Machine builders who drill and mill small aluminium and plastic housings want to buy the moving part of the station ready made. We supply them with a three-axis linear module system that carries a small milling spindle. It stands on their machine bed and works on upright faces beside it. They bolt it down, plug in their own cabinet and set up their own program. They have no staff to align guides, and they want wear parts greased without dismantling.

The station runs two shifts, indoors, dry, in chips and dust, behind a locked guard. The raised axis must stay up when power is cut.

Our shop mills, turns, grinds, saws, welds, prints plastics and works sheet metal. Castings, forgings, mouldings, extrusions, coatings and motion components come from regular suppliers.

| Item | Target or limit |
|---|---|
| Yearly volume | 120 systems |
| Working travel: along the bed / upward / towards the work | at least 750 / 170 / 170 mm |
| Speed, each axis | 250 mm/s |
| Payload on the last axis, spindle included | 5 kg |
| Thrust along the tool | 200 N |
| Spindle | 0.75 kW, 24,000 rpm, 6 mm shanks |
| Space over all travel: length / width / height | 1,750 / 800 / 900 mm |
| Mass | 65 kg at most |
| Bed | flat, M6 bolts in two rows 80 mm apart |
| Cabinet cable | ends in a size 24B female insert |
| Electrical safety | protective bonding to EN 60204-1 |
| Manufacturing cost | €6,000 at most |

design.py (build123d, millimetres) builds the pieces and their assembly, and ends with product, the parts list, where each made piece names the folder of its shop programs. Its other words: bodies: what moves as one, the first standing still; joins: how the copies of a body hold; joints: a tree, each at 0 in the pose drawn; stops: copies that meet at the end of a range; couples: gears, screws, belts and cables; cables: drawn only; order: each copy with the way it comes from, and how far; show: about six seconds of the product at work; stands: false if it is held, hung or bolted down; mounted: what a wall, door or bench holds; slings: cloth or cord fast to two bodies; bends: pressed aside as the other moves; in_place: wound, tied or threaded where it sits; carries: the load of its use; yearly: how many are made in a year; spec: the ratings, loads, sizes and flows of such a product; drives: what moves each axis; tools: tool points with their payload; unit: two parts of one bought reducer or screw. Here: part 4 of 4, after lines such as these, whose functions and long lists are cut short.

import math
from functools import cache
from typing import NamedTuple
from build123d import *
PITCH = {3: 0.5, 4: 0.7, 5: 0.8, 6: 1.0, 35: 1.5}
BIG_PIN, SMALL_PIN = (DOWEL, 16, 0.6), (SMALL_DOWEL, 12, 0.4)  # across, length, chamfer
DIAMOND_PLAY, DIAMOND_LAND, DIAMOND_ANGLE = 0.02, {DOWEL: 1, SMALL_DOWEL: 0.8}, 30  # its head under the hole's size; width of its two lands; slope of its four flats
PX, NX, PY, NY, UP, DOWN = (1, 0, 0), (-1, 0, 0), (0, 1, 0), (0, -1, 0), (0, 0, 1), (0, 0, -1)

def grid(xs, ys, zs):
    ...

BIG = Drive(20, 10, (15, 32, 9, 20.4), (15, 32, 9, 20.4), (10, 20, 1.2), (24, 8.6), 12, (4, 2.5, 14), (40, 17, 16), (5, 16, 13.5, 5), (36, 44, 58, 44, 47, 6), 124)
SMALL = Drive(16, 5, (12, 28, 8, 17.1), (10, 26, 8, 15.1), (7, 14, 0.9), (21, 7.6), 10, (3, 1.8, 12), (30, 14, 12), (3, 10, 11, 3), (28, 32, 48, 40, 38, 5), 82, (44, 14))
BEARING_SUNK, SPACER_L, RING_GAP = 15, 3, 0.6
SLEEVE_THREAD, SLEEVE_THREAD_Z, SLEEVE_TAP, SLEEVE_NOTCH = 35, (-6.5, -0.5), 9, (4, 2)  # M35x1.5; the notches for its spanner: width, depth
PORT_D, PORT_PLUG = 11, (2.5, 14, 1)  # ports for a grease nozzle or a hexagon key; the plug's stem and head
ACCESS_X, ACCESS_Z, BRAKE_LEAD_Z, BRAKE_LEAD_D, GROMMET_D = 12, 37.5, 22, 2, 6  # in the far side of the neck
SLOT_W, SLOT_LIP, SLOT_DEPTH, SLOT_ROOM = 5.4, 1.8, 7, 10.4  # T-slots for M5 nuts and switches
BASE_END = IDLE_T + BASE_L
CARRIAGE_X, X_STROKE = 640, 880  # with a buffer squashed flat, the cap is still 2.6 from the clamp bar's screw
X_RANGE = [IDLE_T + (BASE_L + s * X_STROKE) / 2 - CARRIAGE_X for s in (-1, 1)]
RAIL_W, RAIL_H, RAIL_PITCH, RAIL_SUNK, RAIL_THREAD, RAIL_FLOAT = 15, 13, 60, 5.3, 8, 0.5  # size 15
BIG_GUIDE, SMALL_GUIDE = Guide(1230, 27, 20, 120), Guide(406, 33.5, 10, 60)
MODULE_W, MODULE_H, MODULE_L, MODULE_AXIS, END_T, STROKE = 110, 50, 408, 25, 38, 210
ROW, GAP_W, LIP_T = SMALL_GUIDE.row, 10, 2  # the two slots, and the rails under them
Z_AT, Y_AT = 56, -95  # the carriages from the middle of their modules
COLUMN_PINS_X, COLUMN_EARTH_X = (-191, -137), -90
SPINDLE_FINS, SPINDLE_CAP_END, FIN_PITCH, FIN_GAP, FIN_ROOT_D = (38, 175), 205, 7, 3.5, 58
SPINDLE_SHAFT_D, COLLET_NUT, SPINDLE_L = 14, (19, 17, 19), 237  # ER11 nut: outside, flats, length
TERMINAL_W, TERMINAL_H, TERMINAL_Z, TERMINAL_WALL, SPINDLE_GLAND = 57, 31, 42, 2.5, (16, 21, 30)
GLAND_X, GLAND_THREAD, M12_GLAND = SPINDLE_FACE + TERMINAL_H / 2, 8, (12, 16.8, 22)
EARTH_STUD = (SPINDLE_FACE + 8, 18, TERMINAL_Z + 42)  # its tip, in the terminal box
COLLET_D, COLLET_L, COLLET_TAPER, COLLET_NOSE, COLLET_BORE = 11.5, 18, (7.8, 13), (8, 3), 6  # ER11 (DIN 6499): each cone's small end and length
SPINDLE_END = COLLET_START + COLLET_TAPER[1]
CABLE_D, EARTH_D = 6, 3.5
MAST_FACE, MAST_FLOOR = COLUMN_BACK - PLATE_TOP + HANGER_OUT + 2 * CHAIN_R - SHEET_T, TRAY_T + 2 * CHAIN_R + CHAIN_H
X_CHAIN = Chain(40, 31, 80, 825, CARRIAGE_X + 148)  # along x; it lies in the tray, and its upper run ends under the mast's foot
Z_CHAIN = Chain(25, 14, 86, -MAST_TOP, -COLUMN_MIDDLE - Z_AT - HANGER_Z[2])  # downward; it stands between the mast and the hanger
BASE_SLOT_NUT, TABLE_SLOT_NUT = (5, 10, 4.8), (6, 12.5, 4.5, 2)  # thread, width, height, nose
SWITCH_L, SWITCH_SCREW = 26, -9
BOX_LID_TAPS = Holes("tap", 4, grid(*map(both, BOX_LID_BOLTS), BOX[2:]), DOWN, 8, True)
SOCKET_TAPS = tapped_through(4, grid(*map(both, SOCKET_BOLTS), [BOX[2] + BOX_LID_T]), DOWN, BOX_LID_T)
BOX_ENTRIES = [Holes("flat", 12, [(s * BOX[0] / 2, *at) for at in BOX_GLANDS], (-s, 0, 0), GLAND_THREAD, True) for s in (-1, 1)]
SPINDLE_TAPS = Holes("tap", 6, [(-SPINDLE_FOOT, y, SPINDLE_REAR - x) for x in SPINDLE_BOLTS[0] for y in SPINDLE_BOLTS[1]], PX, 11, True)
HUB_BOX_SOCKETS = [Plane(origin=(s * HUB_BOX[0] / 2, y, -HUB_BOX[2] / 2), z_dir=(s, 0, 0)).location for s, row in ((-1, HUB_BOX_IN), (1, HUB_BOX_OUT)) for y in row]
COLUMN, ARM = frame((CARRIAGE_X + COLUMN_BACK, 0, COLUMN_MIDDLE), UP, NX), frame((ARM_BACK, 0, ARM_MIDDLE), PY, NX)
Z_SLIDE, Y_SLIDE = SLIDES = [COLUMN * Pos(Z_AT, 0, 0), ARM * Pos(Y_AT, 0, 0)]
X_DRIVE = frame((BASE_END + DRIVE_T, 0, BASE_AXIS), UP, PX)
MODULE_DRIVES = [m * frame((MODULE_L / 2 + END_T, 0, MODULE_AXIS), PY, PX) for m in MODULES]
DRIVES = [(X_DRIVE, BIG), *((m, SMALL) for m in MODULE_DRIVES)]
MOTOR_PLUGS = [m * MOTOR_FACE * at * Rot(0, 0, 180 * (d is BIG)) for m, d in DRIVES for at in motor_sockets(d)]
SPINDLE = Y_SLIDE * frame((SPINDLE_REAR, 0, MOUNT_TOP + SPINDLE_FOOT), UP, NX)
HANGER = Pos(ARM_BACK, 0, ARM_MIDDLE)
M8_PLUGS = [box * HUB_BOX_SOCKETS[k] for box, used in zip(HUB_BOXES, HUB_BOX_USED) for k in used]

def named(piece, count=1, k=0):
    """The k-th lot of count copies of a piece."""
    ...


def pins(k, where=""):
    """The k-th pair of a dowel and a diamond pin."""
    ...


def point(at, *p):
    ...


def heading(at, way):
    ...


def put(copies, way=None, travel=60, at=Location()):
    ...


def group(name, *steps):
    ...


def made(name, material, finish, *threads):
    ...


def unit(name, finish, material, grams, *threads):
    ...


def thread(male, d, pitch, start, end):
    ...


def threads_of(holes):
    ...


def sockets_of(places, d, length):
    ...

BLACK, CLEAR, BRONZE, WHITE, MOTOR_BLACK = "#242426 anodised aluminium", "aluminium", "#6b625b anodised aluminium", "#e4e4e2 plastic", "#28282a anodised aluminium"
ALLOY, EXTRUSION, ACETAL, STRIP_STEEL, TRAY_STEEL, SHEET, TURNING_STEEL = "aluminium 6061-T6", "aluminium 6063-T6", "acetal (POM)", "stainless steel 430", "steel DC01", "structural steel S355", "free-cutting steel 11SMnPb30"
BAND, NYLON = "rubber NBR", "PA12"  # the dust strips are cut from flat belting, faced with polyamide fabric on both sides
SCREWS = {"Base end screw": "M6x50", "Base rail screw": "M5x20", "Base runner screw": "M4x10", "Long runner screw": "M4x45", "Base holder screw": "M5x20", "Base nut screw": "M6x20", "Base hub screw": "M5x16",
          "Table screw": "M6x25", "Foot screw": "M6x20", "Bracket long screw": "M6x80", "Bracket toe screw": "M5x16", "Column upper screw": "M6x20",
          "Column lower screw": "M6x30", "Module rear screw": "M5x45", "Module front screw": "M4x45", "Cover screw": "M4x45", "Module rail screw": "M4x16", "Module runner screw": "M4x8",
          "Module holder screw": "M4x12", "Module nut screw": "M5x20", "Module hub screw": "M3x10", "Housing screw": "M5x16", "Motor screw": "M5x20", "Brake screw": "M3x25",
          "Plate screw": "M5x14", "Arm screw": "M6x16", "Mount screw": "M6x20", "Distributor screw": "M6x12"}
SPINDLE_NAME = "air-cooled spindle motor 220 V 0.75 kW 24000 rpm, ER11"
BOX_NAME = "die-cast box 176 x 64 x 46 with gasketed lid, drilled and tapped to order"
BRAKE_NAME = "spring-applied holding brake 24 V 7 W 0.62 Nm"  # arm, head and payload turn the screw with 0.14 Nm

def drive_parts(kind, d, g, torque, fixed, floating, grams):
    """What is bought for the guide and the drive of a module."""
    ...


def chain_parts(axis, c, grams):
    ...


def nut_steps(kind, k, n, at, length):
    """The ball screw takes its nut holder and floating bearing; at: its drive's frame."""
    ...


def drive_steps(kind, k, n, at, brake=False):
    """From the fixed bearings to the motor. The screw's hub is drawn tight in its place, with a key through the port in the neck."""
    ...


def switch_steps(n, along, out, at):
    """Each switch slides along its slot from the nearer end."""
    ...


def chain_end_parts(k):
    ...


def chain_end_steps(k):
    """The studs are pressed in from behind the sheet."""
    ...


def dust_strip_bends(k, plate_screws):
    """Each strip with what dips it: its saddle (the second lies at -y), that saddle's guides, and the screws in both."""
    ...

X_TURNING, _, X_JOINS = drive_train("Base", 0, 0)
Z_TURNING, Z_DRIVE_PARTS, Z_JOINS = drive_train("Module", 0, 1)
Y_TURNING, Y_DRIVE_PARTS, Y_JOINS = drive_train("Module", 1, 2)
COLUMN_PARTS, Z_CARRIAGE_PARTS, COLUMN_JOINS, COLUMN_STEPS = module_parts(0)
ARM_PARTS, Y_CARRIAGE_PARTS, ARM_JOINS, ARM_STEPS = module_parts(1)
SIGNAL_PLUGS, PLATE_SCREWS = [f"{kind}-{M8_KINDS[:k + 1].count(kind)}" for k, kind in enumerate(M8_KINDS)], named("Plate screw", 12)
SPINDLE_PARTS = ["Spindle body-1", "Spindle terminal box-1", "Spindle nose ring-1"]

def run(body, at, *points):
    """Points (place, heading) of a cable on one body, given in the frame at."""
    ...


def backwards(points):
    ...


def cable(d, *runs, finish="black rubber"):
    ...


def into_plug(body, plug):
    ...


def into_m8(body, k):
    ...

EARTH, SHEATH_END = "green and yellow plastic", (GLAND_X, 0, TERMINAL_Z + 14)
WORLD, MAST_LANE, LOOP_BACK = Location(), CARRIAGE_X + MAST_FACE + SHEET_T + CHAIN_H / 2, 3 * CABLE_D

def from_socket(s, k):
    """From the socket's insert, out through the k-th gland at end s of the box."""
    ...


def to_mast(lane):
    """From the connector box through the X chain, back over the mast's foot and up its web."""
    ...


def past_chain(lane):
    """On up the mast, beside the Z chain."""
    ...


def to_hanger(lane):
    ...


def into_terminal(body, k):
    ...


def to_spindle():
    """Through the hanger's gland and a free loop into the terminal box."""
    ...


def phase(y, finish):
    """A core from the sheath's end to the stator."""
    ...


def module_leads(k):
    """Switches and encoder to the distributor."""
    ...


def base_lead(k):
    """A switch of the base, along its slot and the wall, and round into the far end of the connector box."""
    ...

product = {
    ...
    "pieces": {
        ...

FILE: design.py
        **dict([made("Foot plate", ALLOY, BRONZE), made("Column bracket", EXTRUSION, BRONZE), made("Carriage cap", ACETAL, WHITE), made("Strip bridge", ACETAL, WHITE), made("Strip guide", NYLON, "black plastic"),
                made("Cover strip", STRIP_STEEL, "#858585 stainless steel"), made("Dust strip", BAND, "#6b625b rubber"), made("Arm dust strip", BAND, "#6b625b rubber")]),
        **dict(made(f"{kind} spacer", TURNING_STEEL, "blackened steel") for kind in ("Base", "Module")),
        **dict(made(f"{kind} retaining sleeve", TURNING_STEEL, "blackened steel", thread(True, SLEEVE_THREAD, PITCH[SLEEVE_THREAD], *grid([0], [0], SLEEVE_THREAD_Z))) for kind in ("Base", "Module")),
        **dict(made(n, steel, "zinc steel") for n, steel in (("Cable tray", TRAY_STEEL), ("Cable mast", SHEET), ("Cable hanger", SHEET))),
        **{n: {"bought": f"ISO4762 {size}", "finish": "blackened steel"} for n, size in SCREWS.items()},
        **{n: {"bought": size} for n, size in (("Bridge screw", "ISO10642 M3x10"), ("Spindle screw", "ISO10642 M6x16"), ("Clamp bar screw", "ISO7380 M4x10"), ("Cap screw", "ISO7380 M4x40"), ("Dust strip screw", "ISO7380 M3x6"),
                                               ("Sheet screw", "ISO7380 M5x8"), ("Earth screw", "ISO7380 M5x8"), ("Mast screw", "ISO7380 M6x10"), ("Hanger screw", "ISO7380 M5x12"), ("Switch screw", "ISO4026 M3x6"), ("Dowel", "ISO2338 6x16"),
                                               ("Strip guide screw", "ISO7380 M3x6"), ("Box screw", "ISO7380 M5x10"), ("Lid screw", "ISO7380 M4x10"), ("Arm earth screw", "ISO7380 M5x12"),
                                               ("Base end dowel", "ISO2338 6x16"), ("Holder dowel", "ISO2338 6x16"), ("Column dowel", "ISO2338 6x16"), ("Module end dowel", "ISO2338 4x12"),
                                               ("Base magnet", "MAGNET 10x15"), ("Module magnet", "MAGNET 8x15"),
                                               ("Hanger gland", "GLAND M12"), ("Box gland", "GLAND M12"), ("Gland nut", "ISO4035 M12x1.5"), ("Chain stud", "STUD M3x8"), ("Chain nut", "ISO4032 M3"))},
        **{n: unit(f"diamond locating pin {d}x{length}, hardened and ground, shank m6, head {d - DIAMOND_PLAY:g}", "steel", "steel", grams)
           for n, (d, length, _), grams in (("Base end diamond pin", BIG_PIN, 2.8), ("Diamond pin", BIG_PIN, 2.8), ("Module end diamond pin", SMALL_PIN, 0.9))},
        **chain_parts("X", X_CHAIN, 150), **chain_parts("Z", Z_CHAIN, 60),
        **drive_parts("Base", BIG, BIG_GUIDE, 8.5, 7002, 6002, dict(rail=1600, screw=2950, nut=340, ring=10, lock=18, hub=60, motor=3700, rotor=175, key=1.6, buffer=5)),
        **drive_parts("Module", SMALL, SMALL_GUIDE, 4.5, 7001, 6000, dict(rail=530, screw=630, nut=180, ring=7, lock=12, hub=25, motor=2150, rotor=125, key=0.8, buffer=1)),
        "Housing plug": unit(f"flanged rubber plug for a hole of {PORT_D}, long stem", "black rubber", "rubber", 1),
        **{n: unit(f"flanged rubber plug for a hole of {PORT_D}", "grey rubber", "rubber", 0.5) for n in ("Port plug", "Block port plug")},
        "Grommet": unit(f"barbed rubber grommet for a hole of {GROMMET_D}", "black rubber", "rubber", 0.3),
        "Blind grommet": unit(f"barbed rubber plug for a hole of {GROMMET_D}", "black rubber", "rubber", 0.3),
        "Brake": unit(BRAKE_NAME, "zinc steel", "steel", 130),
        "Brake hub": unit(BRAKE_NAME, "steel", "steel", 30),
        "Brake key": unit("parallel key DIN 6885 A 3x3x8", "steel", "steel", 0.5),
        "Spindle body": unit(SPINDLE_NAME, "aluminium", "aluminium", 2100, *threads_of(SPINDLE_TAPS)),
        "Spindle terminal box": unit(SPINDLE_NAME, "#756b64 paint", "aluminium", 90, thread(False, 16, 1.5, (GLAND_X, 0, TERMINAL_Z), (GLAND_X, 0, TERMINAL_Z + GLAND_THREAD))),
        "Spindle nose ring": unit(SPINDLE_NAME, "#8a8079 paint", "steel", 60),
        "Spindle shaft": unit(SPINDLE_NAME, "chrome", "steel", 200, thread(True, SPINDLE_SHAFT_D, 0.75, (0, 0, SPINDLE_END), (0, 0, SPINDLE_L - COLLET_NUT[2] - 2))),
        "Collet": unit(f"collet ER11, {COLLET_BORE} mm", "steel", "steel", 6),
        "Collet nut": unit("collet nut ER11, M14x0.75", "chrome", "steel", 18, thread(False, SPINDLE_SHAFT_D, 0.75, (0, 0, SPINDLE_L - COLLET_NUT[2]), (0, 0, SPINDLE_END + 1))),
        "Spindle gland": unit("cable gland M16x1.5", "black plastic", "PA6", 8, thread(True, 16, 1.5, (0, 0, 0), (0, 0, -GLAND_THREAD))),
        "Magnetic tape": unit("magnetic tape 3.8 x 1.5, self-adhesive", "black plastic", "bonded ferrite", 26),
        "Grease nipple": unit("flush grease nipple M5", "brass", "brass", 1, thread(True, 5, 0.8, (0, 0, 0), (0, 0, -6))),
        "Switch": unit("magnetic T-slot proximity sensor 24 V PNP, unipolar, 2.8 mT", "black plastic", "PA6", 4, thread(False, 3, 0.5, (SWITCH_SCREW, 0, -0.1), (SWITCH_SCREW, 0, 0.7 - SLOT_DEPTH))),
        "Distributor": unit("passive M8 signal distributor 24 V 1 A, 6 sockets of 3 to 12 poles", "black plastic", "PA6", 45, *sockets_of(HUB_BOX_SOCKETS, 8, 7)),
        **{piece: unit(f"M8 plug, A-coded, {poles} poles, straight", "black plastic", "PA6", 5, thread(False, 8, 1, (0, 0, 1), (0, 0, 7)))
           for piece, poles in (("Switch plug", 3), ("Brake plug", 4), ("Feedback plug", 8), ("Signal plug", 12))},
        "Socket cap": unit("M8 protective cap", "black plastic", "PA6", 0.4, thread(False, 8, 1, (0, 0, 1), (0, 0, 7))),
        "Motor plug": unit("M12 plug, K-coded, 4 poles and earth, angled, 250 V 12 A", "black plastic", "PA6", 18, thread(False, 12, 1, (0, 0, 2), (0, 0, 10))),
        "Encoder plug": unit("M12 plug, A-coded, 8 poles, angled, screened, 30 V 2 A", "black plastic", "PA6", 18, thread(False, 12, 1, (0, 0, 2), (0, 0, 10))),
        "Connector box": unit(BOX_NAME, "#8c8f91 paint", "aluminium", 320, *threads_of(BOX_LID_TAPS),
                              *(thread(False, h.d, 1.5, p, Vector(p) + Vector(h.way) * h.depth) for h in BOX_ENTRIES for p in h.at)),
        "Box lid": unit(BOX_NAME, "#8c8f91 paint", "aluminium", 80, *threads_of(SOCKET_TAPS)),
        "Socket": unit("heavy-duty socket size 24B with male insert, 64 pins and earth, 250 V 10 A, in a bulkhead housing", "#8c8f91 paint", "aluminium", 290),
        "Earth terminal": unit("ring terminal M5 for 2.5 mm2, toothed to cut through the anodising", "zinc steel", "copper", 1.5),
        "Base slot nut": unit("T-slot nut M5", "zinc steel", "steel", 3, thread(False, 5, 0.8, (0, 0, 0), (0, 0, -BASE_SLOT_NUT[2]))),
        "Table slot nut": unit("T-slot nut M6", "zinc steel", "steel", 5, thread(False, 6, 1, (0, 0, TABLE_SLOT_NUT[3]), (0, 0, -TABLE_SLOT_NUT[2]))),
    },
    "bodies": {
        "base": ["Base profile-1"],
        "x screw": X_TURNING,
        "carriage": ["Slider-1", "Base nut holder-1", "Base ball nut-1", "Strip bridge-1", "Table-1", "Foot plate-1", "Column bracket-1", "Cable mast-1", "Base magnet-1", "Grease nipple-1", "Brake-1",
                     *(c for piece, count in (("Base runner block", 4), ("Base runner screw", 8), ("Long runner screw", 8), ("Holder dowel", 1), ("Column dowel", 2), ("Base holder screw", 4),
                                              ("Base nut screw", 6), ("Bridge screw", 2), ("Table screw", 8), ("Carriage cap", 2),
                                              ("Cap screw", 4), ("Foot screw", 6), ("Bracket long screw", 2), ("Bracket toe screw", 2), ("Column upper screw", 2), ("Column lower screw", 2),
                                              ("Mast screw", 3), ("Table slot nut", 2), ("Brake screw", 2)) for c in named(piece, count)),
                     *pins(0), *pins(1), *chain_end_parts(1), *chain_end_parts(2), "Z chain-1", *named("Earth terminal", 5)[1:], *named("Earth screw", 5)[1:], *COLUMN_PARTS, *Z_DRIVE_PARTS, *SIGNAL_PLUGS[:6]],
        "z screw": [*Z_TURNING, "Brake hub-1", "Brake key-1"],
        "arm": ["Z plate-1", *Z_CARRIAGE_PARTS, *PLATE_SCREWS[:4], *named("Arm screw", 4), *pins(2), *ARM_PARTS, *Y_DRIVE_PARTS, *SIGNAL_PLUGS[6:], "Socket cap-1",
                "Cable hanger-1", "Hanger gland-1", "Gland nut-1", *named("Hanger screw", 2), *chain_end_parts(3), "Earth terminal-6", "Arm earth screw-1"],
        "y screw": Y_TURNING,
        "head": ["Y plate-1", *Y_CARRIAGE_PARTS, *PLATE_SCREWS[4:], *pins(3), "Spindle mount-1", *named("Mount screw", 4), *named("Spindle screw", 4), *SPINDLE_PARTS, "Spindle gland-1"],
        "spindle": ["Spindle shaft-1", "Collet-1", "Collet nut-1"],
    },
    # The retaining sleeves, the nuts, and all screws but the switches' and the earths' go on with a medium thread locker.
    "joins": [*X_JOINS, *Z_JOINS, *Y_JOINS, *COLUMN_JOINS, *ARM_JOINS, ["Base magnet-1", "Base nut holder-1", "glue"], *([t, "Base profile-1", "glue"] for t in named("Magnetic tape", 2)),
              ["Port plug-1", "Base profile-1", "press"], *([plug, "Base profile-1", "press"] for plug in named("Block port plug", 4)), ["Holder dowel-1", "Base nut holder-1", "press"], *([d, "Module profile-1", "press"] for d in named("Column dowel", 2)),
              *([b, block, "press"] for k, block in enumerate(("Base idle block-1", "Base drive block-1")) for b in named("Base buffer", 2, k) + pins(k, "Base end")),
              *([d, part, "press"] for k, part in enumerate(("Table-1", "Foot plate-1", "Z plate-1", "Y plate-1")) for d in pins(k)),
              *([s, sheet, "press"] for k, sheet in enumerate(("Cable tray-1", "Cable mast-1", "Cable mast-1", "Cable hanger-1")) for s in named("Chain stud", 2, k))],
    "joints": [
        {"name": "x", "type": "slide", "on": "base", "moves": "carriage", "at": [CARRIAGE_X, 0, BIG_GUIDE.seat + RAIL_H], "axis": PX, "range": X_RANGE},
        {"name": "z", "type": "slide", "on": "carriage", "moves": "arm", "at": point(Z_SLIDE, 0, 0, MODULE_AXIS), "axis": UP, "range": [-STROKE / 2 - Z_AT, STROKE / 2 - Z_AT]},
        {"name": "y", "type": "slide", "on": "arm", "moves": "head", "at": point(Y_SLIDE, 0, 0, MODULE_AXIS), "axis": PY, "range": [-STROKE / 2 - Y_AT, STROKE / 2 - Y_AT]},
        *({"name": f"{a} screw", "type": "hinge", "on": on, "moves": f"{a} screw", "at": point(at, 0, 0, -BEARING_SUNK - d.bearing[2]), "axis": heading(at, UP)}
          for a, on, (at, d) in zip("xzy", ("base", "carriage", "arm"), DRIVES)),
        {"name": "spindle", "type": "hinge", "on": "head", "moves": "spindle", "at": point(SPINDLE, 0, 0, SPINDLE_FINS[1]), "axis": NY},
    ],
    "couples": [{"follows": f"{a} screw", "drive": a, "ratio": -360 / d.lead, "between": [f"{kind} ball screw-{k}", f"{kind} ball nut-{k}"], "unit": True}
                for a, d, kind, k in (("x", BIG, "Base", 1), ("z", SMALL, "Module", 1), ("y", SMALL, "Module", 2))],
    "stops": [{"joint": "x", "at": X_RANGE[0], "between": ["Slider-1", "Base buffer-1"]}, {"joint": "x", "at": X_RANGE[1], "between": ["Slider-1", "Base buffer-3"]},
              *({"joint": a, "at": s * STROKE / 2 - now, "between": [f"Saddle-{2 * k + 1}", f"Module buffer-{4 * k + 3 + s}"]} for k, (a, now) in enumerate((("z", Z_AT), ("y", Y_AT))) for s in (-1, 1))],
    "bends": [*(["Cover strip-1", c] for c in ("Strip bridge-1", *named("Bridge screw", 2), "Slider-1", *named("Base holder screw", 4), "Holder dowel-1", *named("Carriage cap", 2))),
              *dust_strip_bends(0, PLATE_SCREWS[:4]), *dust_strip_bends(1, PLATE_SCREWS[4:])],
    # Each energy chain is fast to two bodies and rolls between them
    "slings": [["X chain-1", "base", "carriage"], ["Z chain-1", "carriage", "arm"]],
    # Force = 2 pi x torque x 0.9 / lead. X: 2.4 Nm up to 1500 rpm, 6 Nm at low speed. Y and Z: 1.3 Nm up to 1500 rpm, 1.6 Nm at low speed, where the coupling slips.
    "drives": [{"joint": "x", "by": ["Base motor-1", "Base motor shaft-1"], "rated": 1350, "peak": 3350, "speed": 250, "brake": False},
               {"joint": "z", "by": ["Module motor-1", "Module motor shaft-1"], "rated": 1450, "peak": 1800, "speed": 250, "brake": True},
               {"joint": "y", "by": ["Module motor-2", "Module motor shaft-2"], "rated": 1450, "peak": 1800, "speed": 250, "brake": False},
               {"joint": "spindle", "by": ["Spindle body-1", "Spindle shaft-1"], "rated": 0.3, "peak": 0.45, "speed": 144000, "brake": False}],
    "tools": [{"on": "Spindle body-1", "at": point(SPINDLE, 0, 0, SPINDLE_L), "payload_kg": 5}],
    "carries": [{"on": ["Spindle body-1"], "newtons": 200, "way": PY}],
    # The cabinet (230 V AC) holds controller, drives, inverter, supplies and safety relay; each rail has its fuse there, and arrives at the socket of the connector box.
    # The cabinet's cable ends in the female insert, so no pin is live when it is pulled off.
    # 70 V DC, 20 A supply -> three stepper drives, 6 A a phase -> x power, z power, y power (5 x 0.75 mm2: two phases, and an earth core to the motor's case; K-coded M12 plugs of 12 A).
    # 220 V three-phase, 400 Hz, 3 A from the inverter -> spindle (4 x 0.75 mm2 and screen); its earth core ends on a stud in the terminal box.
    # Protective earth, 2.5 mm2 from the socket -> base profile; -> X chain -> mast; mast -> column; mast -> Z chain -> hanger and arm. Each end has a ring terminal and a screw of its own.
    # 5 V, 0.5 A from the drives -> encoders (A, /A, B, /B and the supply; A-coded M12 plugs of 8 poles): X by its own cable; Z and Y through their distributors and the z and y signal cables (12 cores), to the drives' encoder inputs.
    # 24 V, 2 A supply -> nine switches (limit, home, limit) to the controller's inputs: X by three leads; Z and Y through their distributors.
    # 24 V, 0.3 A from the Z drive's brake output -> z signal cable -> distributor -> brake.
    # The robot works behind a guard whose door is locked (ISO 14119) until a standstill monitor finds the spindle at rest.
    # The two-channel stop button or a request to open gives a category 1 stop: inverter and drives brake, then the safety relay cuts the 70 V rail, the inverter and the brake's output.
    "cables": [
        *(cable(d, from_socket(1, k), run("base", WORLD, ((BASE_END + 20, *at), PX), ((point(plug, 0, 0, 0)[0] - 24, at[0], at[1] - 9), PX)), into_plug("base", plug))
          for d, k, at, plug in zip((CABLE_D, 5), (5, 4), ((62, 26), (74, 18)), MOTOR_PLUGS)),
        *(base_lead(k) for k in range(3)),
        cable(CABLE_D, to_mast("z signal"), past_chain("z signal"), into_m8("carriage", 2)),
        cable(CABLE_D, to_mast("z power"), past_chain("z power"), run("carriage", COLUMN, ((150, 52, -62), (1, 0, 0.1)), ((MODULE_L / 2 + 144, 52, -35), PX)), into_plug("carriage", MOTOR_PLUGS[2])),
        cable(CABLE_D, to_mast("y signal"), to_hanger("y signal"), run("arm", HANGER, ((48, 74, -36), NX), ((14, 98, -19), (-0.15, 1, 0.15))), into_m8("arm", 8)),
        cable(CABLE_D, to_mast("y power"), to_hanger("y power"), run("arm", HANGER, ((62, 112, -52), PY)), run("arm", ARM, ((MODULE_L / 2 + 144, 52, -35), PX)), into_plug("arm", MOTOR_PLUGS[4])),
        cable(CABLE_D, to_spindle()),
        *(phase(y, finish) for y, finish in ((-2, "brown plastic"), (0, "black plastic"), (2, "grey plastic"))),
        cable(1.8, to_spindle(), run("head", SPINDLE, (EARTH_STUD, (-1, 0, 1))), finish=EARTH),  # the spindle cable's earth core
        cable(EARTH_D, from_socket(1, 0), into_terminal("base", 0), finish=EARTH),
        cable(EARTH_D, to_mast("earth"), into_terminal("carriage", 1), finish=EARTH),
        cable(EARTH_D, backwards(into_terminal("carriage", 2)), run("carriage", COLUMN, ((COLUMN_EARTH_X + 16, 42, -MAST_FACE + 24), UP), ((COLUMN_EARTH_X + 32, ROW, -20), UP)), into_terminal("carriage", 4), finish=EARTH),
        cable(EARTH_D, backwards(into_terminal("carriage", 3)), to_hanger("earth"), run("arm", HANGER, ((40, 102, -64), NX), ((19, 101, -64), NX)), into_terminal("arm", 5), finish=EARTH),
        *module_leads(0), *module_leads(1),
        cable(BRAKE_LEAD_D, run("carriage", MODULE_DRIVES[0], ((ACCESS_X, -20.8, BRAKE_LEAD_Z), NY), ((ACCESS_X, -37, BRAKE_LEAD_Z), NY), ((ACCESS_X, -47, BRAKE_LEAD_Z - 10), DOWN), ((ACCESS_X, -47, -4), DOWN)), into_m8("carriage", 4)),
    ],
    # The cables are laid last: the box's lid and the glands' domes are tightened once they are in
    "order": [
        put("Base profile-1"), put(named("Base rail", 2), PX, 1250), put(named("Base rail screw", 42), DOWN, 30), put(named("Magnetic tape", 2), UP, 20),
        *(put(nut, PX, 1100) for nut in named("Base slot nut", 7)), *switch_steps(0, 270, PY, WORLD),
        group("carriage 1", *nut_steps("Base", 0, 0, X_DRIVE, 680), put("Base magnet-1", NX, 20), put("Grease nipple-1", PY, 20), put("Holder dowel-1", UP, 20), put("Slider-1", UP, 80),
              put(named("Base holder screw", 4), UP, 30), put(named("Base runner block", 4), DOWN, 40), put(named("Base runner screw", 8) + named("Long runner screw", 8), UP, 60)),
        put("@carriage 1", PX, 1300),

        group("end 1.1", put("Base idle block-1"), put(pins(0, "Base end") + named("Base buffer", 2), PX, 30)), put("@end 1.1", NX, 60), put(named("Base end screw", 4), NX, 60),
        group("end 1.2", put("Base drive block-1"), put(pins(1, "Base end") + named("Base buffer", 2, 1), NX, 30)), put("@end 1.2", PX, 150), put(named("Base end screw", 4, 1), PX, 90),
        *drive_steps("Base", 0, 0, X_DRIVE), put("Port plug-1", PY, 10), put(named("Block port plug", 4)[:2], NY, 10), put(named("Block port plug", 4)[2:], PY, 10),
        put("Strip bridge-1", UP, 20), put(named("Bridge screw", 2), UP, 20), put("Cover strip-1", UP, 30), put(named("Clamp bar", 2), UP, 20), put("Clamp bar screw-1", PX, 20), put("Clamp bar screw-2", NX, 20),
        put("Table-1", UP, 30), put(named("Table screw", 8), UP, 40), put(named("Table slot nut", 2), PX, 110), put(named("Carriage cap", 2), UP, 50), put(named("Cap screw", 2), PX, 50), put(named("Cap screw", 2, 1), NX, 50),
        put(pins(0), UP, 20), put("Foot plate-1", UP, 20), put(named("Foot screw", 6), UP, 30), put(pins(1), UP, 20),
        put("Column bracket-1", UP, 30), put(named("Bracket long screw", 2) + named("Bracket toe screw", 2), UP, 130),
        *COLUMN_STEPS,
        group("column with dowels", put("@column"), put(named("Column dowel", 2), PX, 20)),
        put("@column with dowels", NX, 30), put(named("Column upper screw", 2) + named("Column lower screw", 2), PX, 80),
        *ARM_STEPS,
        group("z plate", put("Z plate-1"), put(pins(2), NX, 20)),
        group("hanger", put("Cable hanger-1"), *chain_end_steps(3)),
        group("arm on plate", put("@arm module"), put("@z plate", PX, 20), put(named("Arm screw", 4), PX, 30), put("@hanger", PX, 20), put(named("Hanger screw", 2), PX, 20),
              put("Earth terminal-6", PX, 20), put("Arm earth screw-1", PX, 20), put("Hanger gland-1", NX, 20), put("Gland nut-1", PX, 20)),
        put("@arm on plate", NX, 200), put(PLATE_SCREWS[:4], NX, 30),
        put("Y plate-1", NX, 20), put(PLATE_SCREWS[4:], NX, 30), put(pins(3), NX, 20),
        group("spindle on mount", put([*SPINDLE_PARTS, "Spindle shaft-1"]), put("Spindle gland-1", PY, 20), put("Spindle mount-1", PX, 20), put(named("Spindle screw", 4), PX, 30)),
        put("@spindle on mount", NX, 30), put(named("Mount screw", 4), NX, 30), put("Collet-1", NY, 20), put("Collet nut-1", NY, 25),
        group("tray", put("Cable tray-1"), *chain_end_steps(0)), put("@tray", PY, 30), put(named("Sheet screw", 4), PY, 20),
        group("box", put("Connector box-1"), put(named("Box gland", 6), NX, 20), put(named("Box gland", 6, 1), PX, 20)), put("@box", PY, 30), put(named("Box screw", 2), PY, 50),
        group("lid", put("Box lid-1"), put("Socket-1", PY, 30), put(named("Lid screw", 4, 1), PY, 30)), put("@lid", PY, 30), put(named("Lid screw", 4), PY, 20),
        put("Earth terminal-1", PY, 20), put("Earth screw-1", PY, 20),
        group("mast", put("Cable mast-1"), *chain_end_steps(1), *chain_end_steps(2)),
        put("@mast", PY, 70), put(named("Mast screw", 3), PY, 20), put(named("Earth terminal", 5)[1:], PX, 20), put(named("Earth screw", 5)[1:], PX, 20),
        {"put": ["X chain-1", "Z chain-1"], "in_place": "threaded"},
        *(put(name, UP, 12, at) for name, at in (*zip(SIGNAL_PLUGS, M8_PLUGS), *zip(named("Motor plug", 3), MOTOR_PLUGS[::2]), *zip(named("Encoder plug", 3), MOTOR_PLUGS[1::2]))), put("Socket cap-1", PY, 12),
    ],
    "show": [{"move": {"y": 120, "spindle": 720}, "seconds": 0.6}, {"move": {"x": -140, "z": -120, "spindle": 2160}, "seconds": 1.0}, {"move": {"y": 0, "spindle": 2880}, "seconds": 0.6},
             {"move": {"y": 120, "spindle": 3600}, "seconds": 0.5}, {"move": {"x": 0, "z": 35, "spindle": 5040}, "seconds": 1.1}, {"move": {"y": 0, "spindle": 5760}, "seconds": 0.6},
             {"move": {"x": 330, "spindle": 7200}, "seconds": 1.5}, {"move": {"x": 0, "z": 0, "spindle": 8640}, "seconds": 1.5}],
    "stands": False,
    "mounted": ["Base profile-1"],
    "spec": {"grams": 52000, "size": [1552, 682, 815]},
}
product["pieces"]["Cover strip"]["flexible"] = True
